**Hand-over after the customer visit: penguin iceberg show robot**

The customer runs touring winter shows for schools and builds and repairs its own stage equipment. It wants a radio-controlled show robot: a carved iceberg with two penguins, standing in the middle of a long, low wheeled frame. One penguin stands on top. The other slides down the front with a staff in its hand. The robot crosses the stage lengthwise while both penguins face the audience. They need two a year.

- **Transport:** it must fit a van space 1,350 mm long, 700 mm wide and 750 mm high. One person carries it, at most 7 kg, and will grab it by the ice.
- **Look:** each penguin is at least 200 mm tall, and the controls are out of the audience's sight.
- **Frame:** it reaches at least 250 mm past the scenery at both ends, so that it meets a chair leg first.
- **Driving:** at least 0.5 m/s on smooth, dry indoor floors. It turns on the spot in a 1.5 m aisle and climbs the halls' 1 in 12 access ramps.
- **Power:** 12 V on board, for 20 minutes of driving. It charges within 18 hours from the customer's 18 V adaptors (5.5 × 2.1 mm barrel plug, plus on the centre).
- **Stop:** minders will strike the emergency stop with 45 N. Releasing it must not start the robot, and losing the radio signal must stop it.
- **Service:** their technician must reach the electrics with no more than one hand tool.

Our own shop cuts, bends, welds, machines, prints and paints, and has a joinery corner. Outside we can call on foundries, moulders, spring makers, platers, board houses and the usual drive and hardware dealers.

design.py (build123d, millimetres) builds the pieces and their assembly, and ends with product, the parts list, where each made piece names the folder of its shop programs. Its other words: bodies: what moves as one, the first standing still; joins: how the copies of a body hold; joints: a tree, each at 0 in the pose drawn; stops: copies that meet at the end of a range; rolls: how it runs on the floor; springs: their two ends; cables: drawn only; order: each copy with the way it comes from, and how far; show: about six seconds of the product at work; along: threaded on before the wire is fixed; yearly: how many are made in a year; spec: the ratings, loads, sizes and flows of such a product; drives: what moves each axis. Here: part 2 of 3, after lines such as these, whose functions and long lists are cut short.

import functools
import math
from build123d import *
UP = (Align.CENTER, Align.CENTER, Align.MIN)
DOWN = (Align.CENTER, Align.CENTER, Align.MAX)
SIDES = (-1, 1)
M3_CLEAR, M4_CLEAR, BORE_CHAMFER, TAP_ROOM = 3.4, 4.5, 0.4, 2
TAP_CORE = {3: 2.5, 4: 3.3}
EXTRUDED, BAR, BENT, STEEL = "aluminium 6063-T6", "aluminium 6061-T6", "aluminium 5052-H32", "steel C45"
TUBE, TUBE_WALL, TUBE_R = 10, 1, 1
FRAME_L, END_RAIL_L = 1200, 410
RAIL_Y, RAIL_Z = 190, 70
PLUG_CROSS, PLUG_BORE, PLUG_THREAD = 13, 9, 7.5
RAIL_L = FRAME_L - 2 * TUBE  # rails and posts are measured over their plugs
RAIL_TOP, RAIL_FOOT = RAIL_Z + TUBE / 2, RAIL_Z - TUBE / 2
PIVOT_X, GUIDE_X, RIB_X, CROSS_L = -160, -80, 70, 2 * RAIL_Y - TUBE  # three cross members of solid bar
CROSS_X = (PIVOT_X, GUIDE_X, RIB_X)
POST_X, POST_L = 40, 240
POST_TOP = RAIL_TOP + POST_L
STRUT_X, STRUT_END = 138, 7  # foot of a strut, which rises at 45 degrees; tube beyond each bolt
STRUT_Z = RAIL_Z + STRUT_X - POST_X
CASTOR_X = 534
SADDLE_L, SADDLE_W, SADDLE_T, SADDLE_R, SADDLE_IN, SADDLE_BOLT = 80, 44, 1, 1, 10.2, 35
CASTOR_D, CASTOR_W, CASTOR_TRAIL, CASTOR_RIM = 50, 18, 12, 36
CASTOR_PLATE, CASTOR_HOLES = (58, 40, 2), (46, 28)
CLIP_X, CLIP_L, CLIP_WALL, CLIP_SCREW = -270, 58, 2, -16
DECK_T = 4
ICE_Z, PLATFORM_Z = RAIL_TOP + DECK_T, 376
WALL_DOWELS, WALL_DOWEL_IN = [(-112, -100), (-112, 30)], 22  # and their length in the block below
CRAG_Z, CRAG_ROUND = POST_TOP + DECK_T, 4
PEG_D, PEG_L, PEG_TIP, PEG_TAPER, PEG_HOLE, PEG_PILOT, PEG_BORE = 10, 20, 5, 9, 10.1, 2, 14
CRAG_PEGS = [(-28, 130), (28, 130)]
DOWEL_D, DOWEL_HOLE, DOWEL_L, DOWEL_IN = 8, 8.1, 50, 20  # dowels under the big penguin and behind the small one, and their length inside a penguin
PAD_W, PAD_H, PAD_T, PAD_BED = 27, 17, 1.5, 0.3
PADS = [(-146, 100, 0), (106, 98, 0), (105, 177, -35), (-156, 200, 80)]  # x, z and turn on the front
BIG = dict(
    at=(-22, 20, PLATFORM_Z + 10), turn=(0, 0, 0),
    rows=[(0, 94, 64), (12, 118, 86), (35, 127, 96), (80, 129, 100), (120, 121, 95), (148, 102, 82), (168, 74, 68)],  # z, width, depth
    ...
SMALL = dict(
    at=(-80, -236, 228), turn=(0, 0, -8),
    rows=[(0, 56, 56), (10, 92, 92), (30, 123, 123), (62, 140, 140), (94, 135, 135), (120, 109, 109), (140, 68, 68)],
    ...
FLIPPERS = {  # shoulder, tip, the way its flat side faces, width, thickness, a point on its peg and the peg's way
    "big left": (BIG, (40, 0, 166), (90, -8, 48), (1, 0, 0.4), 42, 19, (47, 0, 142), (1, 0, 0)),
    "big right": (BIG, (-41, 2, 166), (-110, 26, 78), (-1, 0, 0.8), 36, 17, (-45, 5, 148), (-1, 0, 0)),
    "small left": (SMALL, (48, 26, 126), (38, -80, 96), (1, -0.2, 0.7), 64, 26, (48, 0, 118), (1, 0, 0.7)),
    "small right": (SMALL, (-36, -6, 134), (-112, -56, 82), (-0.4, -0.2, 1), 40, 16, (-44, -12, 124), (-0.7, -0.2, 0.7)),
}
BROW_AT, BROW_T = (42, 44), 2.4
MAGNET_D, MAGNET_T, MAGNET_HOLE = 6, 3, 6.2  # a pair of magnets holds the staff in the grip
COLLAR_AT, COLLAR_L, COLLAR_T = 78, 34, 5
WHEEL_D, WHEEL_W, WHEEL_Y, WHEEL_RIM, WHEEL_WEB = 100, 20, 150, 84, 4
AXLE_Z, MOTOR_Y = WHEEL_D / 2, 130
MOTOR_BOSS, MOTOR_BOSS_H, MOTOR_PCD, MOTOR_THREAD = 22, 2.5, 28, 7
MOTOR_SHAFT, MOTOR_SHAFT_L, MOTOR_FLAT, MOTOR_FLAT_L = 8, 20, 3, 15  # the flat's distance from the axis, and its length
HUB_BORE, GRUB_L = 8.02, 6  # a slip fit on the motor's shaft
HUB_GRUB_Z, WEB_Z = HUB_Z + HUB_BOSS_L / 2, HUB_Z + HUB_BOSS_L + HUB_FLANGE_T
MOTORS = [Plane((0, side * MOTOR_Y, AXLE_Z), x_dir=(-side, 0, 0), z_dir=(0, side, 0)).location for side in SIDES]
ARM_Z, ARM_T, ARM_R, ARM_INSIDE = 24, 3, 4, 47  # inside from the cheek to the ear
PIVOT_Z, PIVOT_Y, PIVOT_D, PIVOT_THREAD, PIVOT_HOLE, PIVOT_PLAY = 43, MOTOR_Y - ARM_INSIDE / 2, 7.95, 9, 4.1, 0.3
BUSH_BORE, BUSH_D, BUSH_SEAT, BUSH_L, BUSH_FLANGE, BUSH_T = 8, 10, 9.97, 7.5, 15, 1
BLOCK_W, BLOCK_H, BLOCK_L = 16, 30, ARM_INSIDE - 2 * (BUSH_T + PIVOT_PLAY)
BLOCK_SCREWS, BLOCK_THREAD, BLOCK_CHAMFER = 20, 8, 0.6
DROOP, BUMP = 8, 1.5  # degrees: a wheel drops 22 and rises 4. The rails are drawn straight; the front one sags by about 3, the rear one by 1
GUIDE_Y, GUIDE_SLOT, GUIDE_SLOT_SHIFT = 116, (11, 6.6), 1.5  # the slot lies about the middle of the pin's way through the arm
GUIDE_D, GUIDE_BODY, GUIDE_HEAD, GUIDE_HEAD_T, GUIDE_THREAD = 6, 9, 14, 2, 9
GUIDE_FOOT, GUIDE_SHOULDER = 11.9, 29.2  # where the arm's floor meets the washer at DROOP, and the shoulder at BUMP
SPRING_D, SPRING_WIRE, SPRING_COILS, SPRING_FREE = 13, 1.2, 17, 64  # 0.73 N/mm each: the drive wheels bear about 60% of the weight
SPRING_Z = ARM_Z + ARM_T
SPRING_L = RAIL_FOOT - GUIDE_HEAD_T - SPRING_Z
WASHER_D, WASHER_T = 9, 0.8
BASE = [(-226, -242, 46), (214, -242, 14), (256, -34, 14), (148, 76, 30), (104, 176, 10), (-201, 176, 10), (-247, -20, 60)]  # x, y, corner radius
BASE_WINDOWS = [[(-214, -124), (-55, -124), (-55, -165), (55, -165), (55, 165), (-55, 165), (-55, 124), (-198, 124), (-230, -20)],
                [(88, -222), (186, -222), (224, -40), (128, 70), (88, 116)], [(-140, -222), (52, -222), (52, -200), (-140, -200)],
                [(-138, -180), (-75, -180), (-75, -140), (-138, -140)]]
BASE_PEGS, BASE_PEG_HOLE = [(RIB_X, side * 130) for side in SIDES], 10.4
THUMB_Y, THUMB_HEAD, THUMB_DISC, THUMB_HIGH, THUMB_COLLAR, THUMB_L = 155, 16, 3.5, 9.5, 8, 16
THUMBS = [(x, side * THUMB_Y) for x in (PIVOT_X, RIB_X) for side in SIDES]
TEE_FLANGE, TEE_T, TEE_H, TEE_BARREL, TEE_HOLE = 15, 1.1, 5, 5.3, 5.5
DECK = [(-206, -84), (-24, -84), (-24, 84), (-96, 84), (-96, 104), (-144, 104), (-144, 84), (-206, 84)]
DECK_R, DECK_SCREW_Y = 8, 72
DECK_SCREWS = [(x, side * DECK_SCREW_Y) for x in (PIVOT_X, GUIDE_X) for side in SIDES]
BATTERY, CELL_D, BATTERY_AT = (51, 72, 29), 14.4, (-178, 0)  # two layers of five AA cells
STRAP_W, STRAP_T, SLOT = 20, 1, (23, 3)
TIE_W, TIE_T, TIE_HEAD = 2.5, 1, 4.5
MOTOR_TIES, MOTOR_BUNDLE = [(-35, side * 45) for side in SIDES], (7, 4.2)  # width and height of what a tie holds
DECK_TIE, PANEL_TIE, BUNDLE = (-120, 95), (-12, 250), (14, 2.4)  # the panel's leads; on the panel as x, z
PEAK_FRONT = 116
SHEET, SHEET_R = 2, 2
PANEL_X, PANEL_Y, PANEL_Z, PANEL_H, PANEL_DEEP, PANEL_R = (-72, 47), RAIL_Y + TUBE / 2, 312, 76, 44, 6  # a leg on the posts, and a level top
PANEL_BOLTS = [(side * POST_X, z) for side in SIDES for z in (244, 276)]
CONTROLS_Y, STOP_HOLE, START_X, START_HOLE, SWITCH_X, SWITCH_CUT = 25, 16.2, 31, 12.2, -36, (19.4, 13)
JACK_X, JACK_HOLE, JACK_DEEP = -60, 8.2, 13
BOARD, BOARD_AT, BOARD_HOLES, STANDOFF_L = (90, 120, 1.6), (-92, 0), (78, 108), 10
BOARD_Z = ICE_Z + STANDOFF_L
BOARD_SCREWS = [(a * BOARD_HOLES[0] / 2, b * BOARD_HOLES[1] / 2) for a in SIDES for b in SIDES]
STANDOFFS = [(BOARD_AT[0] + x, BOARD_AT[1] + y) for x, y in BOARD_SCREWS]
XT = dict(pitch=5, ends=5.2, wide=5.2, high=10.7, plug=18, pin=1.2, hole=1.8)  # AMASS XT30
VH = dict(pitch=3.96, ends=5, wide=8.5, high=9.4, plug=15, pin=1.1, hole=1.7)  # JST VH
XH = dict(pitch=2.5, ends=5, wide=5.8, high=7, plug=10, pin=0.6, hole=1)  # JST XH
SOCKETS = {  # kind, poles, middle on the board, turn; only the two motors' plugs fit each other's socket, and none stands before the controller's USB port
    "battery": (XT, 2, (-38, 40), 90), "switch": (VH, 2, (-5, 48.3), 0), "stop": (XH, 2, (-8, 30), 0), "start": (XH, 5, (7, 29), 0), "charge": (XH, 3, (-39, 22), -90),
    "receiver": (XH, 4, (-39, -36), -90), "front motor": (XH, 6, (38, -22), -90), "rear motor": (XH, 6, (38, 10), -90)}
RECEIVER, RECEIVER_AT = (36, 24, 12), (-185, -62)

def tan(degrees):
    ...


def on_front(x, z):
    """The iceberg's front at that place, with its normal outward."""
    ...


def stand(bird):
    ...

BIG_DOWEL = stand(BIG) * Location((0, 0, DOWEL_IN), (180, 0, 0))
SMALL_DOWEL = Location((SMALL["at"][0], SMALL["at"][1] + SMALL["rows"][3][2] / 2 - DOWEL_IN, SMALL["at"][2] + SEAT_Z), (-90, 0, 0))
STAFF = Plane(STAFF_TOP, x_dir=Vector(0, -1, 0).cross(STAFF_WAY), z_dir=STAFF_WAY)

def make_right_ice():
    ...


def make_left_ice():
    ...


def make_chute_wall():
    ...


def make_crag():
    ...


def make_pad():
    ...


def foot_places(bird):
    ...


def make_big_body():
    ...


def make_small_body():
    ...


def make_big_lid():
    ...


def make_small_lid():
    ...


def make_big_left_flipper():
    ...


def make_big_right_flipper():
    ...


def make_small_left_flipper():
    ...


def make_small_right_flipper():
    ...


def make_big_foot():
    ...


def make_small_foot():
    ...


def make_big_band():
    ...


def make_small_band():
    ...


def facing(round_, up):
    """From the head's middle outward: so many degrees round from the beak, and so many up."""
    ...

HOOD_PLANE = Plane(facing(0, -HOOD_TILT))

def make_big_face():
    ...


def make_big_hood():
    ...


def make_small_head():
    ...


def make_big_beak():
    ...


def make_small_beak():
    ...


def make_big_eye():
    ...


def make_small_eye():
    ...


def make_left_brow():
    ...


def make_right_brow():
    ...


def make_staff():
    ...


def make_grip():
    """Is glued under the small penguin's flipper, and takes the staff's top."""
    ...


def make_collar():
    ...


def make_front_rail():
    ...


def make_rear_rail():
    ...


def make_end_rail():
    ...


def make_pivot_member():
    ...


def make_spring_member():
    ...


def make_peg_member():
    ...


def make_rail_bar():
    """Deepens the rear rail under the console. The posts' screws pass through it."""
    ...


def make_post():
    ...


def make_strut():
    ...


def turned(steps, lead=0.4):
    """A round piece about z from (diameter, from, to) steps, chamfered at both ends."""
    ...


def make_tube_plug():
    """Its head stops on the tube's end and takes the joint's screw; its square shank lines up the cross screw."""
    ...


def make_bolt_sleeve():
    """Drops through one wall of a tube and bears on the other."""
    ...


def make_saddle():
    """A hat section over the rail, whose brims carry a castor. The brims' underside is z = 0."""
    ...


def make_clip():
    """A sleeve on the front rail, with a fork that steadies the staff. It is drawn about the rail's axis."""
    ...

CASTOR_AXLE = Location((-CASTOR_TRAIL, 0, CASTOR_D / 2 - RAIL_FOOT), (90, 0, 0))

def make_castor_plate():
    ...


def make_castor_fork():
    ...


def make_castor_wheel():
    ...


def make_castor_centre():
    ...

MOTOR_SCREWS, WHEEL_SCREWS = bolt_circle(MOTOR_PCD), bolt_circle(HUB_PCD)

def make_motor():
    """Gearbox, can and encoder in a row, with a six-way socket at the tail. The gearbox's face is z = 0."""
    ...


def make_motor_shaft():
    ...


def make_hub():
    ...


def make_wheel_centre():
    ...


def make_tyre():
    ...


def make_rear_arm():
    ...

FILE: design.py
def make_front_arm():
    with BuildPart() as arm:
        add(mirror(make_rear_arm(), about=Plane.XZ, mode=Mode.PRIVATE))
    return arm.part


BLOCK_UP = RAIL_FOOT - PIVOT_Z


def make_pivot_block():
    """Hangs under a cross member. Its bore runs along y, through its origin, with a bush in each end."""
    with BuildPart() as block:
        with Locations((0, 0, BLOCK_UP)):
            Box(BLOCK_W, BLOCK_L, BLOCK_H, align=DOWN)
            with GridLocations(0, BLOCK_SCREWS, 1, 2):
                Cylinder(2, BLOCK_THREAD, align=DOWN, mode=Mode.SUBTRACT)
                Cylinder(1.65, BLOCK_THREAD + TAP_ROOM, align=DOWN, mode=Mode.SUBTRACT)
        with Locations(Plane.XZ):
            Hole(BUSH_SEAT / 2, BLOCK_L)
        chamfer(block.edges().filter_by(GeomType.CIRCLE).filter_by(lambda e: e.radius > BUSH_BORE / 2), BLOCK_CHAMFER)
    return block.part


PIVOT_STEPS = [(PIVOT_D, -ARM_INSIDE / 2, ARM_INSIDE / 2)]


def tapped_pin(steps, sizes, depth):
    """A turned pin with a thread in its lower and in its upper end."""
    with BuildPart() as pin:
        add(turned(steps))
        for end, size in zip((Plane((0, 0, steps[0][1]), z_dir=(0, 0, -1)), Plane.XY.offset(steps[-1][2])), sizes):
            with Locations(end):
                Cylinder(size / 2, depth, align=DOWN, mode=Mode.SUBTRACT)
                Cylinder(TAP_CORE[size] / 2, depth + TAP_ROOM, align=DOWN, mode=Mode.SUBTRACT)
    return pin.part


def make_pivot_pin():
    return tapped_pin(PIVOT_STEPS, (4, 4), PIVOT_THREAD)


GUIDE_STEPS = [(GUIDE_D, GUIDE_FOOT, GUIDE_SHOULDER), (GUIDE_BODY, GUIDE_SHOULDER, RAIL_FOOT - GUIDE_HEAD_T), (GUIDE_HEAD, RAIL_FOOT - GUIDE_HEAD_T, RAIL_FOOT)]


def make_guide_pin():
    """Keeps a spring straight and carries both stops. It passes freely through the arm's slot."""
    return tapped_pin(GUIDE_STEPS, (3, 4), GUIDE_THREAD)


def make_bush():
    with BuildPart() as bush:
        with Locations((0, 0, BUSH_T)):
            Cylinder(BUSH_D / 2, BUSH_L, align=DOWN)
            chamfer(bush.edges().sort_by(Axis.Z)[0], 0.4)
            Cylinder(BUSH_FLANGE / 2, BUSH_T, align=DOWN)
        Hole(BUSH_BORE / 2)
    return bush.part


def ring(outside, inside, height):
    with BuildPart() as piece:
        Cylinder(outside / 2, height, align=UP)
        Hole(inside / 2)
    return piece.part


def make_spring():
    return ring(SPRING_D, SPRING_D - 2 * SPRING_WIRE, SPRING_L)


# Deck, panel and electrics

def make_battery():
    with BuildPart() as pack:
        Box(*BATTERY, align=UP)
        fillet(pack.edges().filter_by(Axis.X), CELL_D / 2)
    return pack.part


def loop(plane, span, height, corner, width, thick, plate=DECK_T):
    """A band round what lies on a plate, and round the plate, whose top is z = 0."""
    with BuildSketch() as held:
        with Locations((0, (height - plate) / 2)):
            Rectangle(span, height + plate)
        fillet(held.vertices().group_by(Axis.Y)[-1], corner)
    with BuildPart() as band_:
        with BuildSketch(plane):
            add(held.sketch)
            offset(amount=thick)
            add(held.sketch, mode=Mode.SUBTRACT)
        extrude(amount=width / 2, both=True)
    return band_.part


def make_strap():
    return loop(Plane.YZ, BATTERY[1], BATTERY[2], CELL_D / 2, STRAP_W, STRAP_T)


def tie(bundle, plate=DECK_T):
    with BuildPart() as band_:
        add(loop(Plane.XZ, *bundle, 1.5, TIE_W, TIE_T, plate))
        with Locations((0, 0, -plate)):
            Box(TIE_HEAD, TIE_HEAD, TIE_HEAD, align=DOWN)
    return band_.part


def tie_holes(bundle, *places):
    return [(x + side * (bundle[0] + TIE_T) / 2, y) for x, y in places for side in SIDES]


def make_deck():
    """Carries battery, board and receiver, and stays on the frame."""
    with BuildPart() as deck:
        with BuildSketch() as plan:
            Polygon(*DECK, align=None)
            fillet(plan.vertices(), DECK_R)
            with Locations(BATTERY_AT):
                with GridLocations(0, BATTERY[1] + SLOT[1], 1, 2):
                    Rectangle(*SLOT, mode=Mode.SUBTRACT)
        extrude(amount=DECK_T)
        with Locations(*DECK_SCREWS, *STANDOFFS, *tie_holes(MOTOR_BUNDLE, *MOTOR_TIES), *tie_holes(BUNDLE, DECK_TIE)):
            Hole(M3_CLEAR / 2)
    return deck.part


def make_ice_base():
    """Takes the pegs and the thumb screws, so that nothing bears on bare foam. Deck and wheels pass through its window."""
    with BuildPart() as base:
        with BuildSketch() as plan:
            Polygon(*[corner[:2] for corner in BASE], align=None)
            for x, y, radius in BASE:
                fillet(plan.vertices().sort_by_distance((x, y, 0))[0], radius)
        extrude(amount=DECK_T)
        with BuildSketch() as windows:
            for corners in BASE_WINDOWS:
                Polygon(*corners, align=None)
            fillet(windows.vertices(), 4)
        extrude(amount=DECK_T, mode=Mode.SUBTRACT)
        for places, diameter in ((BASE_PEGS, BASE_PEG_HOLE), (THUMBS, TEE_HOLE)):
            with Locations(*places):
                Hole(diameter / 2)
    return base.part


def make_peak_plate():
    """Lies on the posts and carries the crag."""
    back = RAIL_Y + TUBE
    with BuildPart() as plate:
        with BuildSketch():
            with Locations((0, (PEAK_FRONT + back) / 2)):
                RectangleRounded(2 * (POST_X + TUBE), back - PEAK_FRONT, 4)
            with Locations(*CRAG_PEGS, *[(side * POST_X, RAIL_Y) for side in SIDES]):
                Circle(M3_CLEAR / 2, mode=Mode.SUBTRACT)
        extrude(amount=DECK_T)
    return plate.part


def make_peg():
    """Its taper leads the hole on to it."""
    with BuildPart() as peg:
        with BuildSketch(Plane.XZ):
            Polygon((0, 0), (PEG_D / 2, 0), (PEG_D / 2, PEG_L - PEG_TAPER), (PEG_TIP / 2, PEG_L), (0, PEG_L), align=None)
        revolve(axis=Axis.Z)
        Cylinder(PEG_PILOT / 2, PEG_BORE, align=UP, mode=Mode.SUBTRACT)
    return peg.part


PANEL_BEND = SHEET + SHEET_R


def panel_top():
    """The flat behind the bend, with the holes for stop, start, main switch and charging jack."""
    with BuildSketch() as top:
        with Locations((PANEL_X[0], PANEL_BEND)):
            Rectangle(PANEL_X[1] - PANEL_X[0], PANEL_DEEP - PANEL_BEND, align=Align.MIN)
        fillet(top.vertices().group_by(Axis.Y)[-1], PANEL_R)
        for x, diameter in ((0, STOP_HOLE), (START_X, START_HOLE), (JACK_X, JACK_HOLE)):
            with Locations((x, CONTROLS_Y)):
                Circle(diameter / 2, mode=Mode.SUBTRACT)
        with Locations((SWITCH_X, CONTROLS_Y)):
            Rectangle(*SWITCH_CUT, mode=Mode.SUBTRACT)
    return top.sketch


def panel_leg():
    """The flat under the bend. Its y is the height, from the panel's top."""
    with BuildSketch() as leg:
        with Locations((PANEL_X[0], -PANEL_H)):
            Rectangle(PANEL_X[1] - PANEL_X[0], PANEL_H - PANEL_BEND, align=Align.MIN)
        fillet(leg.vertices().group_by(Axis.Y)[0], PANEL_R)
        with Locations(*[(x, z - PANEL_Z) for x, z in PANEL_BOLTS + tie_holes(BUNDLE, PANEL_TIE)]):
            Circle(M3_CLEAR / 2, mode=Mode.SUBTRACT)
    return leg.sketch


def make_panel():
    """Its top is z = 0, and the face that lies on the posts is y = 0."""
    with BuildPart() as panel:
        extrude(panel_top(), amount=SHEET, dir=(0, 0, -1))
        extrude(Plane.XZ * panel_leg(), amount=SHEET, dir=(0, 1, 0))
        with BuildSketch(Plane.YZ.offset(PANEL_X[0])):
            with Locations((PANEL_BEND, -PANEL_BEND)):
                Circle(PANEL_BEND)
                Circle(SHEET_R, mode=Mode.SUBTRACT)
                Rectangle(PANEL_BEND, PANEL_BEND, align=(Align.MAX, Align.MIN), mode=Mode.INTERSECT)
        extrude(amount=PANEL_X[1] - PANEL_X[0])
    return panel.part


def make_board():
    with BuildPart() as board:
        with BuildSketch():
            RectangleRounded(*BOARD[:2], 3)
            with Locations(*BOARD_SCREWS):
                Circle(1.6, mode=Mode.SUBTRACT)
            for kind, poles, middle, turn in SOCKETS.values():
                with Locations(Location(middle, turn)):
                    with GridLocations(kind["pitch"], 0, poles, 1):
                        Circle(kind["hole"] / 2, mode=Mode.SUBTRACT)
        extrude(amount=BOARD[2])
    return board.part


def socket(kind, poles):
    length = (poles - 1) * kind["pitch"] + kind["ends"]
    with BuildPart() as shell:
        Box(length, kind["wide"], kind["high"], align=UP)
        with Locations((0, 0, 2)):
            Box(length - 1.4, kind["wide"] - 1.4, kind["high"], align=UP, mode=Mode.SUBTRACT)
            with Locations((0, kind["wide"] / 2)):  # keyway
                Box(2.2, 2, kind["high"], align=UP, mode=Mode.SUBTRACT)
        with GridLocations(kind["pitch"], 0, poles, 1):
            Box(kind["pin"], kind["pin"], 3.4, align=DOWN)
    return shell.part


def plug(kind, poles):
    length = (poles - 1) * kind["pitch"] + kind["ends"]
    with BuildPart() as shell:
        with Locations((0, 0, 2)):
            Box(length - 1.4, kind["wide"] - 1.4, kind["plug"] - 2, align=UP)
            with Locations((0, kind["wide"] / 2 - 0.5)):  # key
                Box(2, 1, kind["plug"] - 2, align=UP)
    return shell.part


def make_receiver():
    with BuildPart() as case:
        Box(*RECEIVER, align=UP)
        fillet(case.edges().filter_by(Axis.Z), 2)
    return case.part


# Emergency stop of 16 mm, start button of 12 mm and rocker switch of 21 x 15. The panel's face is z = 0.
STOP_RISE, STOP_TRAVEL, STOP_DEEP, STOP_TABS = 27, 4, 34, (8.8, 13.4)
START_RISE, START_TRAVEL, START_THREAD, START_DEEP, START_TABS = 1.8, 1.5, 12, 23, 5
ROCKER_TILT, ROCKER_DEEP, ROCKER_TABS = 10, 20, (0, 7)


def make_stop_body():
    with BuildPart() as body_:
        Cylinder(10, 5, align=UP)
        fillet(body_.edges().group_by(Axis.Z)[-1], 1.2)
        Cylinder(8, 9.5, align=DOWN)
        Cylinder(6.7, 5, align=UP, mode=Mode.SUBTRACT)
    return body_.part


def make_stop_head():
    with BuildPart() as head:
        with Locations((0, 0, STOP_RISE)):
            Cylinder(15, 14, align=DOWN)
        fillet(head.edges().group_by(Axis.Z)[-1], 7)
        fillet(head.edges().group_by(Axis.Z)[0], 1.5)
        with Locations((0, 0, STOP_TRAVEL)):
            Cylinder(6.6, 12, align=UP)
    return head.part


def make_stop_nut():
    with BuildPart() as nut_:
        with Locations((0, 0, -SHEET)):
            Cylinder(10, 4, align=DOWN)
            with PolarLocations(10, 12):
                Cylinder(1, 4, align=DOWN, mode=Mode.SUBTRACT)
        Hole(8)
    return nut_.part


def make_stop_contacts():
    with BuildPart() as block:
        with Locations((0, 0, -9.5)):
            Box(20, 20, 6, align=DOWN)
            fillet(block.edges().filter_by(Axis.Z), 2)
            with GridLocations(STOP_TABS[0], 0, 2, 1):
                Box(8.5, 17.8, 18.5, align=DOWN)
            with GridLocations(*STOP_TABS, 2, 2):
                Box(2.8, 0.5, STOP_DEEP - 9.5, align=DOWN)
    return block.part


def make_start_body():
    with BuildPart() as body_:
        Cylinder(7, 1.5, align=UP)
        chamfer(body_.edges().sort_by(Axis.Z)[-1], 0.8)
        Cylinder(6, START_THREAD, align=DOWN)
        Cylinder(5, 18, align=DOWN)
        with GridLocations(START_TABS, 0, 2, 1):
            Box(0.5, 2.2, START_DEEP, align=DOWN)
        with Locations((0, 0, -1.1 - START_TRAVEL)):
            Cylinder(4.6, 9, align=UP, mode=Mode.SUBTRACT)
    return body_.part


def make_start_button():
    with BuildPart() as button:
        with Locations((0, 0, START_RISE)):
            Cylinder(4.5, START_RISE + 1, align=DOWN)
        fillet(button.edges().sort_by(Axis.Z)[-1], 0.25)
    return button.part


def make_start_nut():
    with BuildPart() as nut_:
        extrude(Plane.XY.offset(-SHEET) * hexagon(14), amount=-3)
        Hole(6)
    return nut_.part


def make_switch_housing():
    with BuildPart() as housing:
        Box(21, 15, 2, align=UP)
        fillet(housing.edges().filter_by(Axis.Z), 1)
        Box(18.9, 12.7, 12.5, align=DOWN)
        with BuildSketch(Plane.XZ):  # snap wedges
            Polygon((9.4, -0.8), (10.15, -2.9), (9.4, -8), align=None)
            mirror(about=Plane.YZ)
        extrude(amount=2.9, both=True)
        with Locations((0, 0, -4.6)):
            Box(16.9, 11.3, 10, align=UP, mode=Mode.SUBTRACT)
        with Locations(Location((0, 0, 1), (90, 0, 0))):
            Cylinder(0.65, 12.2, mode=Mode.SUBTRACT)
        with Locations(*[(x, 0, -12.5) for x in ROCKER_TABS]):
            Box(0.8, 4.8, ROCKER_DEEP - 12.5, align=DOWN)
    return housing.part


def make_rocker():
    reach = 8.3
    with BuildPart() as rocker:
        with BuildSketch(Plane.XZ):
            Circle(reach)
            Polygon((0, 1.3), (reach, 1.3 + reach * tan(ROCKER_TILT)), (reach, -2), (-reach, -2), (-reach, 1.3 + reach * tan(ROCKER_TILT)), align=None, mode=Mode.INTERSECT)
        extrude(amount=5.5, both=True)
        Cylinder(0.6, 12.1, rotation=(90, 0, 0))
    return rocker.part


def make_jack():
    """Panel socket for a 5.5 x 2.1 barrel plug."""
    with BuildPart() as jack:
        Cylinder(5, 2, align=UP)
        Cylinder(4, 8, align=DOWN)
        Cylinder(3.25, JACK_DEEP, align=DOWN)
        with BuildSketch(Plane.XY.offset(2)):
            Circle(2.85)
            Circle(1, mode=Mode.SUBTRACT)
        extrude(amount=-9, mode=Mode.SUBTRACT)
    return jack.part


# Standard parts

def hexagon(across):
    with BuildSketch() as section:
        RegularPolygon(across / 2, 6, major_radius=False)
    return section.sketch


def button_screw(d, length):
    """ISO 7380"""
    head, high, key = 1.9 * d, 0.55 * d, {3: 2, 4: 2.5}[d]
    with BuildPart() as screw:
        with BuildSketch(Plane.XZ):
            with BuildLine():
                Polyline((0.39 * d, high), (0, high), (0, -length), (0.39 * d, -length), (d / 2, 0.12 * d - length), (d / 2, 0), (head / 2, 0), (head / 2, 0.15 * high))
                RadiusArc((head / 2, 0.15 * high), (0.39 * d, high), -1.2 * d)
            make_face()
        revolve(axis=Axis.Z)
        extrude(Plane.XY.offset(high) * hexagon(key), amount=-0.6 * high, mode=Mode.SUBTRACT)
    return screw.part


def grub_screw(d, length):
    """ISO 4026"""
    with BuildPart() as screw:
        Cylinder(d / 2, length, align=DOWN)
        chamfer(screw.edges().sort_by(Axis.Z)[0], 0.12 * d)
        extrude(hexagon(d / 2), amount=-0.39 * length, mode=Mode.SUBTRACT)
    return screw.part


def tapping_screw(length):
    """Pan head, 2.9 mm"""
    with BuildPart() as screw:
        with BuildSketch(Plane.XZ):
            Polygon((0, -length), (0.3, -length), (1.45, 2.3 - length), (1.45, 0), (2.75, 0), (2.75, 1.4), (1.8, 2.4), (0, 2.4), align=None)
        revolve(axis=Axis.Z)
        with Locations((0, 0, 2.4)):
            with PolarLocations(0, 2, 0, 180):
                Box(3, 0.7, 2.6, mode=Mode.SUBTRACT)
    return screw.part


def nut(d):
    """ISO 4032; M8 is the thin nut, ISO 4035"""
    across, high = {3: (5.5, 2.4), 4: (7, 3.2), 8: (13, 4)}[d]
    with BuildPart() as piece:
        extrude(hexagon(across), amount=high)
        Hole(d / 2)
    return piece.part


def make_lock_nut():
    """ISO 10511, M3"""
    with BuildPart() as piece:
        add(nut(3))
        Cylinder(2.5, 4, align=UP)
        Hole(1.5)
    return piece.part


def make_thumb_screw():
    """DIN 464, M4"""
    with BuildPart() as screw:
        add(turned([(4, -THUMB_L, 0), (THUMB_COLLAR, 0, THUMB_HIGH - THUMB_DISC), (THUMB_HEAD, THUMB_HIGH - THUMB_DISC, THUMB_HIGH)]))
        with Locations((0, 0, THUMB_HIGH)):
            with PolarLocations(THUMB_HEAD / 2, 46):  # straight knurl
                Box(0.6, 0.6, THUMB_DISC, rotation=(0, 0, 45), align=DOWN, mode=Mode.SUBTRACT)
    return screw.part


def make_tee_nut():
    """The flange is bonded on z = 0, and the screw draws it on to the wood."""
    with BuildPart() as piece:
        Cylinder(TEE_FLANGE / 2, TEE_T, align=UP)
        Cylinder(TEE_BARREL / 2, TEE_H - TEE_T, align=DOWN)
        Hole(2)
    return piece.part


def make_magnet():
    return turned([(MAGNET_D, 0, MAGNET_T)], 0.15)


def make_standoff():
    with BuildPart() as piece:
        extrude(hexagon(5.5), amount=STANDOFF_L)
        Hole(1.5)
    return piece.part


def make_dowel():
    return turned([(DOWEL_D, 0, DOWEL_L)], 1)


# Places

def at(x, y, z, way=(0, 0, 1), x_dir=None):
    """A place whose z points that way: for a screw, toward its head."""
    return Plane((x, y, z), x_dir=x_dir, z_dir=way).location


def lift(z, flip=False):
    return Location((0, 0, z), (180 * flip, 0, 0))


BELOW, FRONT, REAR = (0, 0, -1), (0, -1, 0), (0, 1, 0)
CORNERS = [(a, b) for a in SIDES for b in SIDES]
RAIL_OUT = RAIL_Y + TUBE / 2
SADDLES = [Location((a * CASTOR_X, b * RAIL_Y, RAIL_FOOT), (0, 0, 90 - 90 * a)) for a, b in CORNERS]
CASTORS = [place * Location((CASTOR_TRAIL, 0, 0)) for place in SADDLES]
CASTOR_BOLTS = [place * Location((a * CASTOR_HOLES[0] / 2, b * CASTOR_HOLES[1] / 2, 0)) for place in SADDLES for a, b in CORNERS]
SADDLE_BOLTS = [place * Location((side * SADDLE_BOLT, 0, 0)) for place in SADDLES for side in SIDES]
PLUGS = [*[at(a * RAIL_L / 2, b * RAIL_Y, RAIL_Z, (a, 0, 0), (0, 0, 1)) for a, b in CORNERS],
         *[at(a * POST_X, RAIL_Y, POST_TOP - POST_L * (1 - b) / 2, (0, 0, b), FRONT) for a, b in CORNERS]]
FRAME_SCREWS = [place * lift(TUBE) for place in (*PLUGS[:4], *[at(x, side * CROSS_L / 2, RAIL_Z, (0, side, 0)) for side in SIDES for x in CROSS_X])]
POST_SCREWS = [at(side * POST_X, RAIL_Y, RAIL_FOOT - TUBE, BELOW) for side in SIDES]
STRUT_BOLTS = [(side * x, z) for side in SIDES for x, z in ((STRUT_X, RAIL_Z), (POST_X, STRUT_Z))]
BOLT_SLEEVES = [*FRAME_SCREWS, *[place * lift(TUBE) for place in SADDLE_BOLTS], *[at(x, RAIL_OUT + TUBE, z, REAR) for x, z in STRUT_BOLTS],
                *[at(x, RAIL_OUT - TUBE, z, FRONT) for x, z in STRUT_BOLTS + PANEL_BOLTS]]
PIVOTS = [at(PIVOT_X, side * PIVOT_Y, PIVOT_Z, REAR) for side in SIDES]
GUIDES = [(GUIDE_X, side * GUIDE_Y) for side in SIDES]
BOARD_PLACE = Location((*BOARD_AT, BOARD_Z))
SOCKET_AT = {name: BOARD_PLACE * Location((*middle, BOARD[2]), (0, 0, turn)) for name, (_, _, middle, turn) in SOCKETS.items()}
PANEL = Location((0, PANEL_Y, PANEL_Z))
STOP, START, SWITCH, JACK = (PANEL * Location((x, CONTROLS_Y, 0)) for x in (0, START_X, SWITCH_X, JACK_X))
PANEL_TIE_AT = at(PANEL_TIE[0], PANEL_Y + SHEET, PANEL_TIE[1], REAR, (1, 0, 0))
BIG_HEAD, SMALL_HEAD = (stand(bird) * lift(bird["head_z"]) for bird in (BIG, SMALL))
BIG_EYES, SMALL_EYES = ([head * facing(side * bird["eye"][0], bird["eye"][1]) for side in SIDES] for head, bird in ((BIG_HEAD, BIG), (SMALL_HEAD, SMALL)))
BROWS = [BIG_HEAD * facing(side * BROW_AT[0], BROW_AT[1]) for side in SIDES]

if __name__ == "__main__":
    end_rail, post, strut, tube_plug, saddle, bolt_sleeve = make_end_rail(), make_post(), make_strut(), make_tube_plug(), make_saddle(), make_bolt_sleeve()
    castor_plate, castor_fork, castor_wheel, castor_centre = make_castor_plate(), make_castor_fork(), make_castor_wheel(), make_castor_centre()
    motor, motor_shaft, hub, wheel_centre, tyre = make_motor(), make_motor_shaft(), make_hub(), make_wheel_centre(), make_tyre()
    pivot_block, pivot_pin, guide_pin, bush, spring = make_pivot_block(), make_pivot_pin(), make_guide_pin(), make_bush(), make_spring()
    peg, standoff, dowel, pad, motor_tie = make_peg(), make_standoff(), make_dowel(), make_pad(), tie(MOTOR_BUNDLE)
    big_foot, small_foot, big_eye, small_eye = make_big_foot(), make_small_foot(), make_big_eye(), make_small_eye()
    motor_socket, motor_plug = socket(XH, 6), plug(XH, 6)
    m3 = {length: button_screw(3, length) for length in (6, 8, 10, 16, 25)}
    m4 = {length: button_screw(4, length) for length in (8, 10, 16)}
    m3_nut, m4_nut, lock_nut, washer, hub_grub = nut(3), nut(4), make_lock_nut(), ring(WASHER_D, 3.2, WASHER_T), grub_screw(4, GRUB_L)
    peg_screw, long_peg_screw, thumb_screw, tee_nut, magnet = tapping_screw(16), tapping_screw(22), make_thumb_screw(), make_tee_nut(), make_magnet()

    assembly = Compound(children=[
        Location((0, -RAIL_Y, RAIL_Z)) * make_front_rail(),  # Front rail-1
        Location((0, RAIL_Y, RAIL_Z)) * make_rear_rail(),  # Rear rail-1
        Location((0, RAIL_Y, RAIL_FOOT - TUBE / 2)) * make_rail_bar(),  # Rail bar-1
        *[Location((side * (FRAME_L - TUBE) / 2, 0, RAIL_Z), (0, 0, -90 * side)) * end_rail for side in SIDES],  # End rail
        Location((PIVOT_X, 0, RAIL_Z), (0, 0, 90)) * make_pivot_member(),  # Pivot member-1
        Location((GUIDE_X, 0, RAIL_Z), (0, 0, 90)) * make_spring_member(),  # Spring member-1
        Location((RIB_X, 0, RAIL_Z), (0, 0, 90)) * make_peg_member(),  # Peg member-1
        *[Location((side * POST_X, RAIL_Y, POST_TOP - POST_L / 2), (0, -90, 0)) * post for side in SIDES],  # Post
        *[Location((side * (STRUT_X + POST_X) / 2, RAIL_Y + TUBE, (RAIL_Z + STRUT_Z) / 2), (0, side * 45, 0)) * strut for side in SIDES],  # Strut
        *[place * tube_plug for place in PLUGS],  # Tube plug
        *[place * at(TUBE / 2, 0, -PLUG_CROSS, (1, 0, 0)) * m3[6] for place in PLUGS],  # Plug screw
        *[place * bolt_sleeve for place in BOLT_SLEEVES],  # Bolt sleeve
        *[place * m3[16] for place in FRAME_SCREWS],  # Frame screw
        *[place * m3[25] for place in POST_SCREWS],  # Post screw
        *[at(x, RAIL_OUT + TUBE, z, REAR) * m3[25] for x, z in STRUT_BOLTS],  # Strut bolt
        *[at(x, RAIL_OUT - TUBE, z, FRONT) * lock_nut for x, z in STRUT_BOLTS],  # Strut nut
        Location((CLIP_X, -RAIL_Y, RAIL_Z)) * make_clip(),  # Rail clip-1
        at(CLIP_X + CLIP_SCREW, -RAIL_Y, RAIL_FOOT - CLIP_WALL, BELOW) * tapping_screw(6.5),  # Clip screw-1
        *[place * saddle for place in SADDLES],  # Saddle
        *[place * lift(TUBE + SADDLE_T) * m3[16] for place in SADDLE_BOLTS],  # Saddle bolt
        *[place * lift(0, True) * lock_nut for place in SADDLE_BOLTS],  # Saddle nut
        *[place * castor_plate for place in CASTORS],  # Castor plate
        *[place * castor_fork for place in CASTORS],  # Castor fork
        *[place * CASTOR_AXLE * castor_wheel for place in CASTORS],  # Castor wheel
        *[place * CASTOR_AXLE * castor_centre for place in CASTORS],  # Castor centre
        *[place * lift(SADDLE_T) * m4[8] for place in CASTOR_BOLTS],  # Castor bolt
        *[place * lift(-CASTOR_PLATE[2], True) * m4_nut for place in CASTOR_BOLTS],  # Castor nut

        at(0, -MOTOR_Y, ARM_Z) * make_front_arm(),  # Front arm-1
        at(0, MOTOR_Y, ARM_Z) * make_rear_arm(),  # Rear arm-1
        *[place * motor for place in MOTORS],  # Motor
        *[place * motor_shaft for place in MOTORS],  # Motor shaft
        *[place * Location((x, y, ARM_T)) * m3[8] for place in MOTORS for x, y in MOTOR_SCREWS],  # Motor screw
        *[place * hub for place in MOTORS],  # Hub
        *[place * at(MOTOR_FLAT + GRUB_L, 0, HUB_GRUB_Z, (1, 0, 0)) * hub_grub for place in MOTORS],  # Hub grub screw
        *[place * wheel_centre for place in MOTORS],  # Wheel centre
        *[place * tyre for place in MOTORS],  # Tyre
        *[place * Location((x, y, WEB_Z + WHEEL_WEB)) * m4[8] for place in MOTORS for x, y in WHEEL_SCREWS],  # Wheel screw
        *[Location(place.position) * pivot_block for place in PIVOTS],  # Pivot block
        *[at(PIVOT_X, a * PIVOT_Y + b * BLOCK_SCREWS / 2, RAIL_TOP) * m4[16] for a, b in CORNERS],  # Block screw
        *[place * lift(end * BLOCK_L / 2, end < 0) * bush for place in PIVOTS for end in SIDES],  # Bush
        *[place * pivot_pin for place in PIVOTS],  # Pivot pin
        *[place * lift(end * (ARM_INSIDE / 2 + ARM_T), end < 0) * m4[10] for place in PIVOTS for end in SIDES],  # Pivot screw
        *[at(x, y, SPRING_Z) * spring for x, y in GUIDES],  # Spring
        *[at(x, y, 0) * guide_pin for x, y in GUIDES],  # Guide pin
        *[at(x, y, GUIDE_FOOT - WASHER_T) * washer for x, y in GUIDES],  # Stop washer
        *[at(x, y, GUIDE_FOOT - WASHER_T, BELOW) * m3[8] for x, y in GUIDES],  # Washer screw
        *[at(x, y, RAIL_TOP) * m4[16] for x, y in GUIDES],  # Guide screw

        lift(RAIL_TOP) * make_deck(),  # Deck-1
        *[at(x, y, ICE_Z) * washer for x, y in DECK_SCREWS],  # Deck washer
        *[at(x, y, ICE_Z + WASHER_T) * m3[10] for x, y in DECK_SCREWS],  # Deck screw
        at(*BATTERY_AT, ICE_Z) * make_battery(),  # Battery-1
        at(*BATTERY_AT, ICE_Z) * make_strap(),  # Strap-1
        *[at(x, y, ICE_Z) * motor_tie for x, y in MOTOR_TIES],  # Motor tie
        at(*DECK_TIE, ICE_Z) * tie(BUNDLE),  # Deck tie-1
        *[at(x, y, ICE_Z) * standoff for x, y in STANDOFFS],  # Standoff
        *[at(x, y, RAIL_TOP, BELOW) * m3[8] for x, y in STANDOFFS],  # Standoff screw
        BOARD_PLACE * make_board(),  # Control board-1
        *[at(x, y, BOARD_Z + BOARD[2]) * m3[6] for x, y in STANDOFFS],  # Board screw
        SOCKET_AT["battery"] * socket(XT, 2),  # Battery socket-1
        SOCKET_AT["battery"] * plug(XT, 2),  # Battery plug-1
        SOCKET_AT["switch"] * socket(VH, 2),  # Switch socket-1
        SOCKET_AT["switch"] * plug(VH, 2),  # Switch plug-1
        SOCKET_AT["stop"] * socket(XH, 2),  # Stop socket-1
        SOCKET_AT["stop"] * plug(XH, 2),  # Stop plug-1
        SOCKET_AT["charge"] * socket(XH, 3),  # Charge socket-1
        SOCKET_AT["charge"] * plug(XH, 3),  # Charge plug-1
        SOCKET_AT["receiver"] * socket(XH, 4),  # Receiver socket-1
        SOCKET_AT["receiver"] * plug(XH, 4),  # Receiver plug-1
        SOCKET_AT["start"] * socket(XH, 5),  # Start socket-1
        SOCKET_AT["start"] * plug(XH, 5),  # Start plug-1
        *[SOCKET_AT[name] * motor_socket for name in ("front motor", "rear motor")],  # Motor socket
        *[SOCKET_AT[name] * motor_plug for name in ("front motor", "rear motor")],  # Motor plug
        at(*RECEIVER_AT, ICE_Z) * make_receiver(),  # Receiver-1
        PANEL * make_panel(),  # Panel-1
        *[at(x, PANEL_Y + SHEET, z, REAR) * m3[16] for x, z in PANEL_BOLTS],  # Panel bolt
        *[at(x, RAIL_OUT - TUBE, z, FRONT) * m3_nut for x, z in PANEL_BOLTS],  # Panel nut
        PANEL_TIE_AT * tie(BUNDLE, SHEET),  # Panel tie-1
        STOP * make_stop_body(),  # Stop button body-1
        STOP * make_stop_head(),  # Stop button head-1
        STOP * make_stop_nut(),  # Stop button nut-1
        STOP * make_stop_contacts(),  # Stop button contacts-1
        START * make_start_body(),  # Start button body-1
        START * make_start_button(),  # Start button-1
        START * make_start_nut(),  # Start button nut-1
        SWITCH * make_switch_housing(),  # Main switch-1
        SWITCH * Location((0, 0, 1), (0, -ROCKER_TILT, 0)) * make_rocker(),  # Rocker-1
        JACK * make_jack(),  # Charging jack-1
        JACK * lift(-SHEET, True) * nut(8),  # Jack nut-1
        lift(POST_TOP) * make_peak_plate(),  # Peak plate-1
        *[at(side * POST_X, RAIL_Y, CRAG_Z) * m3[10] for side in SIDES],  # Peak screw
        *[at(x, y, z) * peg for places, z in ((BASE_PEGS, RAIL_TOP), (CRAG_PEGS, CRAG_Z)) for x, y in places],  # Peg
        *[at(x, y, RAIL_FOOT, BELOW) * long_peg_screw for x, y in BASE_PEGS],  # Long peg screw
        *[at(x, y, POST_TOP, BELOW) * peg_screw for x, y in CRAG_PEGS],  # Peg screw

        lift(RAIL_TOP) * make_ice_base(),  # Ice base-1
        *[at(x, y, ICE_Z) * tee_nut for x, y in THUMBS],  # Tee nut
        *[at(x, y, RAIL_FOOT, BELOW) * thumb_screw for x, y in THUMBS],  # Thumb screw
        Location() * make_right_ice(),  # Right ice-1
        Location() * make_left_ice(),  # Left ice-1
        Location() * make_chute_wall(),  # Chute wall-1
        Location() * make_crag(),  # Crag-1
        *[on_front(x, z).offset(-PAD_BED).location * Rotation(0, 0, turn) * pad for x, z, turn in PADS],  # Pad
        *[place * dowel for place in (BIG_DOWEL, SMALL_DOWEL, *[at(x, y, PLATFORM_Z - WALL_DOWEL_IN) for x, y in WALL_DOWELS])],  # Dowel
        stand(BIG) * make_big_body(),  # Big body-1
        stand(BIG) * make_big_lid(),  # Big lid-1
        stand(BIG) * make_big_left_flipper(),  # Big left flipper-1
        stand(BIG) * make_big_right_flipper(),  # Big right flipper-1
        *[stand(BIG) * place * big_foot for place in foot_places(BIG)],  # Big foot
        stand(BIG) * make_big_band(),  # Big neck band-1
        BIG_HEAD * make_big_hood(),  # Big hood-1
        BIG_HEAD * make_big_face(),  # Big face-1
        BIG_HEAD * make_big_beak(),  # Big beak-1
        *[place * big_eye for place in BIG_EYES],  # Big eye
        BROWS[0] * make_right_brow(),  # Right brow-1
        BROWS[1] * make_left_brow(),  # Left brow-1
        stand(SMALL) * make_small_body(),  # Small body-1
        stand(SMALL) * make_small_lid(),  # Small lid-1
        stand(SMALL) * make_small_left_flipper(),  # Small left flipper-1
        stand(SMALL) * make_small_right_flipper(),  # Small right flipper-1
        *[stand(SMALL) * place * small_foot for place in foot_places(SMALL)],  # Small foot
        stand(SMALL) * make_small_band(),  # Small neck band-1
        SMALL_HEAD * make_small_head(),  # Small head-1
        SMALL_HEAD * make_small_beak(),  # Small beak-1
        *[place * Rotation(0, 0, 90 - side * 60) * small_eye for side, place in zip(SIDES, SMALL_EYES)],  # Small eye
        STAFF.location * make_staff(),  # Staff-1

        STAFF.location * make_grip(),  # Grip-1
        *[STAFF.offset(z).location * magnet for z in (-MAGNET_T, 0)],  # Magnet
        STAFF.offset(COLLAR_AT).location * make_collar(),  # Collar-1
    ])


# Product

def made(folder, material, finish):
    return {"folder": folder, "material": material, "finish": finish}


def unit(name, material, finish, grams, **more):
    return {"bought": name, "material": material, "finish": finish, "grams": grams, **more}


def tapped(d, pitch, start, end):
    return {"male": False, "d": d, "pitch": pitch, "from": list(start), "to": list(end)}


def copies(name, *numbers):
    return [f"{name}-{k}" for k in numbers]


def share(name, count, k):
    """The k-th set of so many copies, counted from 0."""
    return copies(name, *range(k * count + 1, (k + 1) * count + 1))


def point(place, *local):
    return [round(v, 3) for v in (place * Location(local or (0, 0, 0))).position]


def toward(place, *local):
    return [round(v, 4) for v in (place * Location(local)).position - place.position]


def put(names, way=None, travel=30):
    return {"put": [names] if isinstance(names, str) else names, **({"from": list(way), "travel": travel} if way else {})}


def aside(name, steps, way, travel=40):
    """A group that is built on the bench, and then put in."""
    return [{"group": name, "steps": steps}, put("@" + name, way, travel)]


ICE_BLUE, BLACK, WHITE, ORANGE, GREY = "#8cc3dc paint", "#16181c paint", "#e9edf0 paint", "#e0600e paint", "#66788a paint"
CASTOR, MOTOR = "light swivel castor, top plate 58 x 40, 50 x 18 rubber, 20 kg", "planetary gear motor 36 mm, 12 V, 110 rpm, 1.5 N m, 2 A, encoder"
WHEEL, STOP_BUTTON = "robot wheel 100 x 20, rubber on nylon, 4 holes on 30", "emergency stop button 16 mm, 30 mm head, twist release, 1 NC"
ROCKER, START_BUTTON = "snap-in rocker switch 21 x 15, 1 pole, 10 A", "panel push button 12 mm, momentary, flush, 2 A"
CONNECTORS = {  # the socket and its grams, the plug and its grams, how many
    "Battery": ("AMASS XT30UPB-M board connector, 2 poles, 15 A", 0.9, "AMASS XT30U-F plug, 2 poles, 15 A", 0.9, 1),
    "Switch": ("JST VH header B2P-VH, 2 poles, 10 A", 0.6, "JST VH plug VHR-2N, 2 poles, 10 A", 0.8, 1),
    **{name: (f"JST XH header B{poles}B-XH-A, {poles} poles, 3 A", poles / 10, f"JST XH plug XHP-{poles}, {poles} poles, 3 A", (poles + 1) / 10, count)
       for name, poles, count in (("Stop", 2, 1), ("Charge", 3, 1), ("Receiver", 4, 1), ("Start", 5, 1), ("Motor", 6, 2))}}
PRINTS = {
    BLACK: ["Big body", "Big left flipper", "Big right flipper", "Big hood", "Big eye", "Right brow", "Left brow", "Small body", "Small left flipper", "Small right flipper", "Small head", "Rail clip"],
    WHITE: ["Big lid", "Big face", "Small lid", "Small eye", "Grip", "Collar"],
    ORANGE: ["Big beak", "Big foot", "Small beak", "Small foot"],
    GREY: ["Big neck band", "Small neck band"]}
SCREWS = {
    "ISO7380 M3x6": ["Plug screw", "Board screw"], "ISO7380 M3x8": ["Washer screw", "Standoff screw", "Motor screw"], "ISO7380 M3x10": ["Peak screw", "Deck screw"],
    "ISO7380 M3x16": ["Frame screw", "Saddle bolt", "Panel bolt"], "ISO7380 M3x25": ["Post screw", "Strut bolt"],
    "ISO7380 M4x8": ["Castor bolt", "Wheel screw"], "ISO7380 M4x10": ["Pivot screw"], "ISO7380 M4x16": ["Guide screw", "Block screw"], "ISO4026 M4x6": ["Hub grub screw"],
    "ISO10511 M3": ["Strut nut", "Saddle nut"], "ISO4032 M3": ["Panel nut"], "ISO4032 M4": ["Castor nut"], "ISO4035 M8x1": ["Jack nut"],
    "TAPPING 2.9x6.5": ["Clip screw"], "TAPPING 2.9x16": ["Peg screw"], "TAPPING 2.9x22": ["Long peg screw"]}
SHOP = {  # material and finish
    (EXTRUDED, "aluminium"): ["Front rail", "Rear rail", "End rail", "Post", "Strut"],
    (BAR, "aluminium"): ["Pivot member", "Spring member", "Peg member", "Rail bar", "Tube plug", "Bolt sleeve", "Pivot block", "Hub"],
    (BENT, "aluminium"): ["Saddle", "Front arm", "Rear arm", "Panel"],
    (STEEL, "steel"): ["Pivot pin", "Guide pin"], ("spring steel", "steel"): ["Spring"],
    ("plywood", "plywood"): ["Deck", "Ice base", "Peak plate"], ("beech", "beech"): ["Peg", "Staff"], ("FR4", "green"): ["Control board"],
    ("foam", ICE_BLUE): ["Right ice", "Left ice", "Chute wall", "Crag"], ("felt", "#c9d3ee felt"): ["Pad"],
    **{("PA12", colour): names for colour, names in PRINTS.items()}}
PIECES = {
    **{name: made(name.lower().replace(" ", "_"), *kind) for kind, names in SHOP.items() for name in names},
    **{name: {"bought": size, "finish": "zinc steel"} for size, names in SCREWS.items() for name in names},
    "Castor plate": unit(CASTOR, "zinc steel", "zinc steel", 34), "Castor fork": unit(CASTOR, "zinc steel", "zinc steel", 38),
    "Castor wheel": unit(CASTOR, "rubber", "black rubber", 15), "Castor centre": unit(CASTOR, "pp", "grey plastic", 9),
    "Motor": unit(MOTOR, "steel and zinc", "zinc steel", 409, threads=[tapped(3, 0.5, (x, y, 0), (x, y, -MOTOR_THREAD)) for x, y in MOTOR_SCREWS]),
    "Motor shaft": unit(MOTOR, "steel", "steel", 11),
    "Wheel centre": unit(WHEEL, "pa6", "grey plastic", 33), "Tyre": unit(WHEEL, "rubber", "black rubber", 50),
    "Battery": unit("NiMH battery pack 12 V, 2 Ah, 10 x AA, with resettable fuse and leads", "steel", "#2f7d3c plastic", 280),
    "Strap": unit("hook and loop strap 20 x 250", "fabric", "black fabric", 4, flexible=True),
    **{f"{name} tie": unit("cable tie 2.5 x 100, nylon, 80 N", "pa66", "white plastic", 0.2, flexible=True) for name in ("Motor", "Deck", "Panel")},
    "Bush": unit("flanged composite bush 8 x 10 x 7.5, flange 15", "steel", "steel", 2.33),
    "Thumb screw": unit("knurled thumb screw M4 x 16, with collar, head 16 x 9.5", "stainless steel 303", "stainless steel", 9,
                        threads=[{**tapped(4, 0.7, (0, 0, 0), (0, 0, -THUMB_L)), "male": True}]),
    "Tee nut": unit("tee nut M4 x 5, round base 15 for bonding, steel", "mild steel", "zinc steel", 1.8, threads=[tapped(4, 0.7, (0, 0, TEE_T - TEE_H), (0, 0, TEE_T))]),
    "Magnet": {"bought": "MAGNET 6x3", "finish": "nickel"},
    **{f"{name} washer": unit("large or penny washer ISO7093 M3, 9 x 0.8, zinc steel", "zinc steel", "zinc steel", 0.35) for name in ("Stop", "Deck")},
    "Standoff": unit("brass hexagon spacer M3 x 10, tapped through", "brass", "brass", 1.7,
                     threads=[tapped(3, 0.5, (0, 0, end), (0, 0, STANDOFF_L / 2)) for end in (0, STANDOFF_L)]),
    **{f"{name} socket": unit(sold, "pa66", "white plastic", grams) for name, (sold, grams, *_) in CONNECTORS.items()},
    **{f"{name} plug": unit(sold, "pa66", "white plastic", grams) for name, (_, _, sold, grams, _) in CONNECTORS.items()},
    "Charging jack": {"bought": "JACK 5.5x2.1", "finish": "black plastic"},
    "Receiver": unit("2.4 GHz radio control receiver, 2 channels, 5 V", "abs", "black plastic", 8),
    "Stop button body": unit(STOP_BUTTON, "pa6", "black plastic", 5, threads=[{**tapped(16, 1, (0, 0, -9.5), (0, 0, -0.5)), "male": True}]),
    "Stop button head": unit(STOP_BUTTON, "pa6", "red plastic", 6), "Stop button contacts": unit(STOP_BUTTON, "pa6", "grey plastic", 5),
    "Stop button nut": unit(STOP_BUTTON, "pa6", "grey plastic", 1.5, threads=[tapped(16, 1, (0, 0, -5.9), (0, 0, -SHEET))]),
    "Start button body": unit(START_BUTTON, "stainless steel 304", "stainless steel", 5, threads=[{**tapped(12, 0.75, (0, 0, 0), (0, 0, -START_THREAD)), "male": True}]),
    "Start button": unit(START_BUTTON, "stainless steel 304", "stainless steel", 0.8),
    "Start button nut": unit(START_BUTTON, "nickel brass", "nickel", 1.1, threads=[tapped(12, 0.75, (0, 0, -SHEET), (0, 0, -SHEET - 3))]),
    "Main switch": unit(ROCKER, "pa66", "black plastic", 3), "Rocker": unit(ROCKER, "pa66", "black plastic", 1),
    "Dowel": unit("plain beech dowel 8 x 50", "beech", "beech", 1.67),
}

ABOVE, DRIVES = (0, 0, 1), list(enumerate(("front", "rear")))
BODIES = {"frame": [], "stop button": ["Stop button head-1"], "start button": ["Start button-1"], "rocker": ["Rocker-1"]}
JOINTS = [
    # The stop button latches when pressed, and a twist lets it go
    {"name": "stop", "type": "slide", "on": "frame", "moves": "stop button", "at": point(STOP, 0, 0, STOP_RISE), "axis": list(BELOW), "range": [0, STOP_TRAVEL]},
    {"name": "start", "type": "slide", "on": "frame", "moves": "start button", "at": point(START, 0, 0, START_RISE), "axis": list(BELOW), "range": [0, START_TRAVEL]},
    {"name": "power", "type": "hinge", "on": "frame", "moves": "rocker", "at": point(SWITCH, 0, 0, 1), "axis": toward(SWITCH, 0, 1, 0), "range": [0, 2 * ROCKER_TILT]}]
STOPS = []
for k, side in DRIVES:
    n, arm = k + 1, f"{side.title()} arm-1"
    BODIES[f"{side} arm"] = [arm, f"Motor-{n}", f"Pivot pin-{n}", *share("Motor screw", 4, k), *share("Pivot screw", 2, k)]
    BODIES[f"{side} wheel"] = [*[f"{name}-{n}" for name in ("Motor shaft", "Hub", "Hub grub screw", "Wheel centre", "Tyre")], *share("Wheel screw", 4, k)]
    JOINTS += [{"name": f"{side} swing", "type": "hinge", "on": "frame", "moves": f"{side} arm", "at": point(PIVOTS[k]), "axis": list(REAR), "range": [-BUMP, DROOP], "lifted": True},
               {"name": f"{side} wheel", "type": "hinge", "on": f"{side} arm", "moves": f"{side} wheel", "at": point(MOTORS[k]), "axis": list(REAR)}]
    STOPS += [{"joint": f"{side} swing", "at": end, "between": [arm, f"{stop}-{n}"]} for end, stop in ((-BUMP, "Guide pin"), (DROOP, "Stop washer"))]
for n, castor in enumerate(CASTORS, 1):
    BODIES[f"fork {n}"], BODIES[f"castor wheel {n}"] = [f"Castor fork-{n}"], [f"Castor wheel-{n}", f"Castor centre-{n}"]
    JOINTS += [{"name": f"swivel {n}", "type": "hinge", "on": "frame", "moves": f"fork {n}", "at": point(castor), "axis": list(ABOVE)},
               {"name": f"castor {n}", "type": "hinge", "on": f"fork {n}", "moves": f"castor wheel {n}", "at": point(castor * CASTOR_AXLE), "axis": list(REAR)}]
SOCKET_COPIES, PLUG_COPIES = ([copy for name, (*_, count) in CONNECTORS.items() for copy in share(f"{name} {half}", count, 0)] for half in ("socket", "plug"))
DECK_TIES = ["Deck tie-1", *copies("Motor tie", 1, 2)]
GLUED = {  # each piece, and what is glued to it
    "Front rail-1": copies("Tube plug", 1, 3), "Rear rail-1": [*copies("Tube plug", 2, 4), "Rail bar-1"], "Post-1": copies("Tube plug", 5, 6), "Post-2": copies("Tube plug", 7, 8),
    "Ice base-1": ["Left ice-1", "Right ice-1", *share("Tee nut", 4, 0)], "Crag-1": copies("Peg", 3, 4),
    "Left ice-1": ["Right ice-1", "Chute wall-1", *copies("Dowel", 2, 3, 4), "Small body-1", "Pad-1", "Pad-4"],
    "Right ice-1": ["Dowel-1", *copies("Big foot", 1, 2), "Small body-1", "Pad-2", "Pad-3"],
    "Deck-1": ["Receiver-1"],  # by double-sided foam tape
    "Big body-1": ["Dowel-1", "Big lid-1", "Big left flipper-1", "Big right flipper-1", *copies("Big foot", 1, 2), "Big neck band-1", "Big face-1"],
    "Big face-1": ["Big hood-1", "Big beak-1", *copies("Big eye", 1, 2), "Right brow-1", "Left brow-1"],
    "Small body-1": ["Dowel-2", "Small lid-1", "Small left flipper-1", "Small right flipper-1", *copies("Small foot", 1, 2), "Small neck band-1", "Small head-1"],
    "Small head-1": ["Small beak-1", *copies("Small eye", 1, 2)], "Grip-1": ["Small right flipper-1", "Magnet-1"], "Staff-1": ["Collar-1", "Magnet-2"]}
JOINS = [
    *[[copy, base, "glue"] for base, glued in GLUED.items() for copy in glued],
    *[[copy, f"Pivot block-{k + 1}", "press"] for k, _ in DRIVES for copy in share("Bush", 2, k)],
    ["Magnet-2", "Magnet-1", "magnet"],
    ["Strap-1", "Battery-1", "tie"], *[[copy, "Deck-1", "tie"] for copy in ("Strap-1", *DECK_TIES)], ["Panel tie-1", "Panel-1", "tie"],
    *[[copy, "Control board-1", "solder"] for copy in SOCKET_COPIES],
    *[[*halves, "press"] for halves in zip(PLUG_COPIES, SOCKET_COPIES)],
    ["Main switch-1", "Panel-1", "snap"]]


def plugged(name, tube_copy, numbers, way, travel=30):
    """A tube gets both its plugs and their cross screws."""
    steps = [put(tube_copy), *[put(f"Tube plug-{n}", toward(PLUGS[n - 1], 0, 0, 1)) for n in numbers],
             put(copies("Plug screw", *numbers), toward(PLUGS[numbers[0] - 1], 1, 0, 0))]
    return aside(name, steps, way, travel) if way else steps


def drive_steps(k, side):
    """An arm gets its motor, its wheel, its pivot block and its spring on the bench, and is then screwed under the frame."""
    n, out, inward = k + 1, toward(MOTORS[k], 0, 0, 1), toward(MOTORS[k], 0, 0, -1)
    both_ends = lambda name: [put(copy, way, 15) for copy, way in zip(share(name, 2, k), (FRONT, REAR))]
    return [*aside(f"{side} drive", [
        put(f"{side.title()} arm-1"), put([f"Motor-{n}", f"Motor shaft-{n}"], inward), put(share("Motor screw", 4, k), out),
        put(f"Hub-{n}", out), put(f"Hub grub screw-{n}", toward(MOTORS[k], 1, 0, 0), 25), put([f"Wheel centre-{n}", f"Tyre-{n}"], out), put(share("Wheel screw", 4, k), out),
        *aside(f"{side} pivot", [put(f"Pivot block-{n}"), *both_ends("Bush"), put(f"Pivot pin-{n}", out, 60)], ABOVE), *both_ends("Pivot screw"),
        put(f"Spring-{n}", ABOVE, 40), put(f"Guide pin-{n}", ABOVE, 60), put(f"Stop washer-{n}", BELOW), put(f"Washer screw-{n}", BELOW)], BELOW, 80),
        put([*share("Block screw", 2, k), f"Guide screw-{n}"], ABOVE)]


def castor_steps(n):
    """Each nut is held in place for its own bolt."""
    steps = [put([f"Castor {part}-{n}" for part in ("plate", "fork", "wheel", "centre")], BELOW)]
    for k in range(4 * n - 3, 4 * n + 1):
        way = REAR if CASTOR_BOLTS[k - 1].position.Y > CASTORS[n - 1].position.Y else FRONT
        steps += [put(f"Castor nut-{k}", way, 15), put(f"Castor bolt-{k}", ABOVE)]
    return steps


def penguin_steps(size, bird, head):
    """The feet are glued from inside, before the lid goes on."""
    return [put(f"{size} body-1"), *[put(f"{size} foot-{n}", BELOW) for n in (1, 2)], put(f"{size} lid-1", toward(stand(bird), *FRONT), 40),
            *[put(f"{size} {side} flipper-1", toward(stand(bird), *Vector(FLIPPERS[f"{size.lower()} {side}"][-1]).normalized()), 60) for side in ("left", "right")],
            put(f"{size} neck band-1", ABOVE, 40), *aside(f"{size.lower()} head", head, ABOVE)]


def outward(places, names):
    return [put(name, toward(place, 0, 0, 1)) for place, name in zip(places, names)]


def sleeves(*numbers):
    return outward([BOLT_SLEEVES[n - 1] for n in numbers], copies("Bolt sleeve", *numbers))


# For service the staff is pulled off its magnet, the peak comes off by two screws, and the iceberg, freed by four thumb screws,
# lifts straight up with both penguins and stands on its flat base. Unplugged and untied, each drive comes out below by three screws.
ORDER = [
    *plugged("", "Rear rail-1", (2, 4), None),
    put(["Pivot member-1", "Spring member-1", "Peg member-1"], FRONT), *sleeves(8, 9, 10), put(copies("Frame screw", 8, 9, 10), REAR),
    *aside("front rail", [put("Front rail-1"), put("Rail clip-1", (-1, 0, 0), 400), put("Clip screw-1", BELOW), *plugged("", "", (1, 3), None)[1:]], FRONT),
    *sleeves(5, 6, 7), put(copies("Frame screw", 5, 6, 7), FRONT),
    put("End rail-1", (-1, 0, 0)), *sleeves(1, 2), put(copies("Frame screw", 1, 2), (-1, 0, 0)),
    put("End rail-2", (1, 0, 0)), *sleeves(3, 4), put(copies("Frame screw", 3, 4), (1, 0, 0)),
    *plugged("left post", "Post-1", (5, 6), ABOVE), *plugged("right post", "Post-2", (7, 8), ABOVE), put("Rail bar-1", BELOW), put(copies("Post screw", 1, 2), BELOW),
    put(copies("Strut", 1, 2), REAR), *sleeves(*range(19, 31)), put(share("Strut bolt", 4, 0), REAR), put(share("Strut nut", 4, 0), FRONT, 10),
    *sleeves(*range(11, 19)), put(share("Saddle", 4, 0), ABOVE), put(share("Saddle bolt", 8, 0), ABOVE), put(share("Saddle nut", 8, 0), BELOW, 10),
    *[step for n in range(1, 5) for step in castor_steps(n)],
    put(copies("Peg", 1, 2), ABOVE), put(copies("Long peg screw", 1, 2), BELOW),
    *[step for k, side in DRIVES for step in drive_steps(k, side)],
    *aside("deck", [
        put("Deck-1"), put(share("Standoff", 4, 0), ABOVE), put(share("Standoff screw", 4, 0), BELOW),
        *aside("board", [put("Control board-1"), put(SOCKET_COPIES, ABOVE)], ABOVE), put(share("Board screw", 4, 0), ABOVE), put("Receiver-1", ABOVE)], ABOVE),
    put(share("Deck washer", 4, 0), ABOVE), put(share("Deck screw", 4, 0), ABOVE), put("Battery-1", ABOVE, 60), {"put": ["Strap-1"], "in_place": "tied"},
    *aside("panel", [put("Panel-1"), put(["Stop button body-1", "Stop button head-1"], ABOVE), put("Stop button nut-1", BELOW), put("Stop button contacts-1", BELOW),
                     put(["Start button body-1", "Start button-1"], ABOVE), put("Start button nut-1", BELOW),
                     put("Charging jack-1", ABOVE), put("Jack nut-1", BELOW), put(["Main switch-1", "Rocker-1"], ABOVE)], REAR, 50),
    put(share("Panel bolt", 4, 0), REAR), put(share("Panel nut", 4, 0), FRONT, 10),
    put(PLUG_COPIES, ABOVE), {"put": [*DECK_TIES, "Panel tie-1"], "in_place": "tied"},
    *aside("iceberg", [
        put("Ice base-1"), put(share("Tee nut", 4, 0), ABOVE), put("Left ice-1", ABOVE), put("Right ice-1", ABOVE, 320),
        put(share("Pad", 4, 0), toward(on_front(0, ICE_Z).location, 0, 0, 1)),
        put(copies("Dowel", 1, 3, 4), ABOVE, 60), put("Dowel-2", FRONT, 60), put("Chute wall-1", ABOVE, 60),
        *aside("big penguin", penguin_steps("Big", BIG, [
            put("Big hood-1"), put("Big face-1", HOOD_PLANE.z_dir), put("Big beak-1", FRONT),
            *outward(BIG_EYES + BROWS, [*copies("Big eye", 1, 2), "Right brow-1", "Left brow-1"])]), ABOVE, 120),
        *aside("small penguin", [*penguin_steps("Small", SMALL, [
            put("Small head-1"), *outward(SMALL_EYES, copies("Small eye", 1, 2)), put("Small beak-1", toward(SMALL_HEAD, *FRONT))]),
            put("Grip-1", STAFF.z_dir), put("Magnet-1", STAFF.z_dir)], FRONT, 120)], ABOVE, 300),
    put(share("Thumb screw", 4, 0), BELOW),
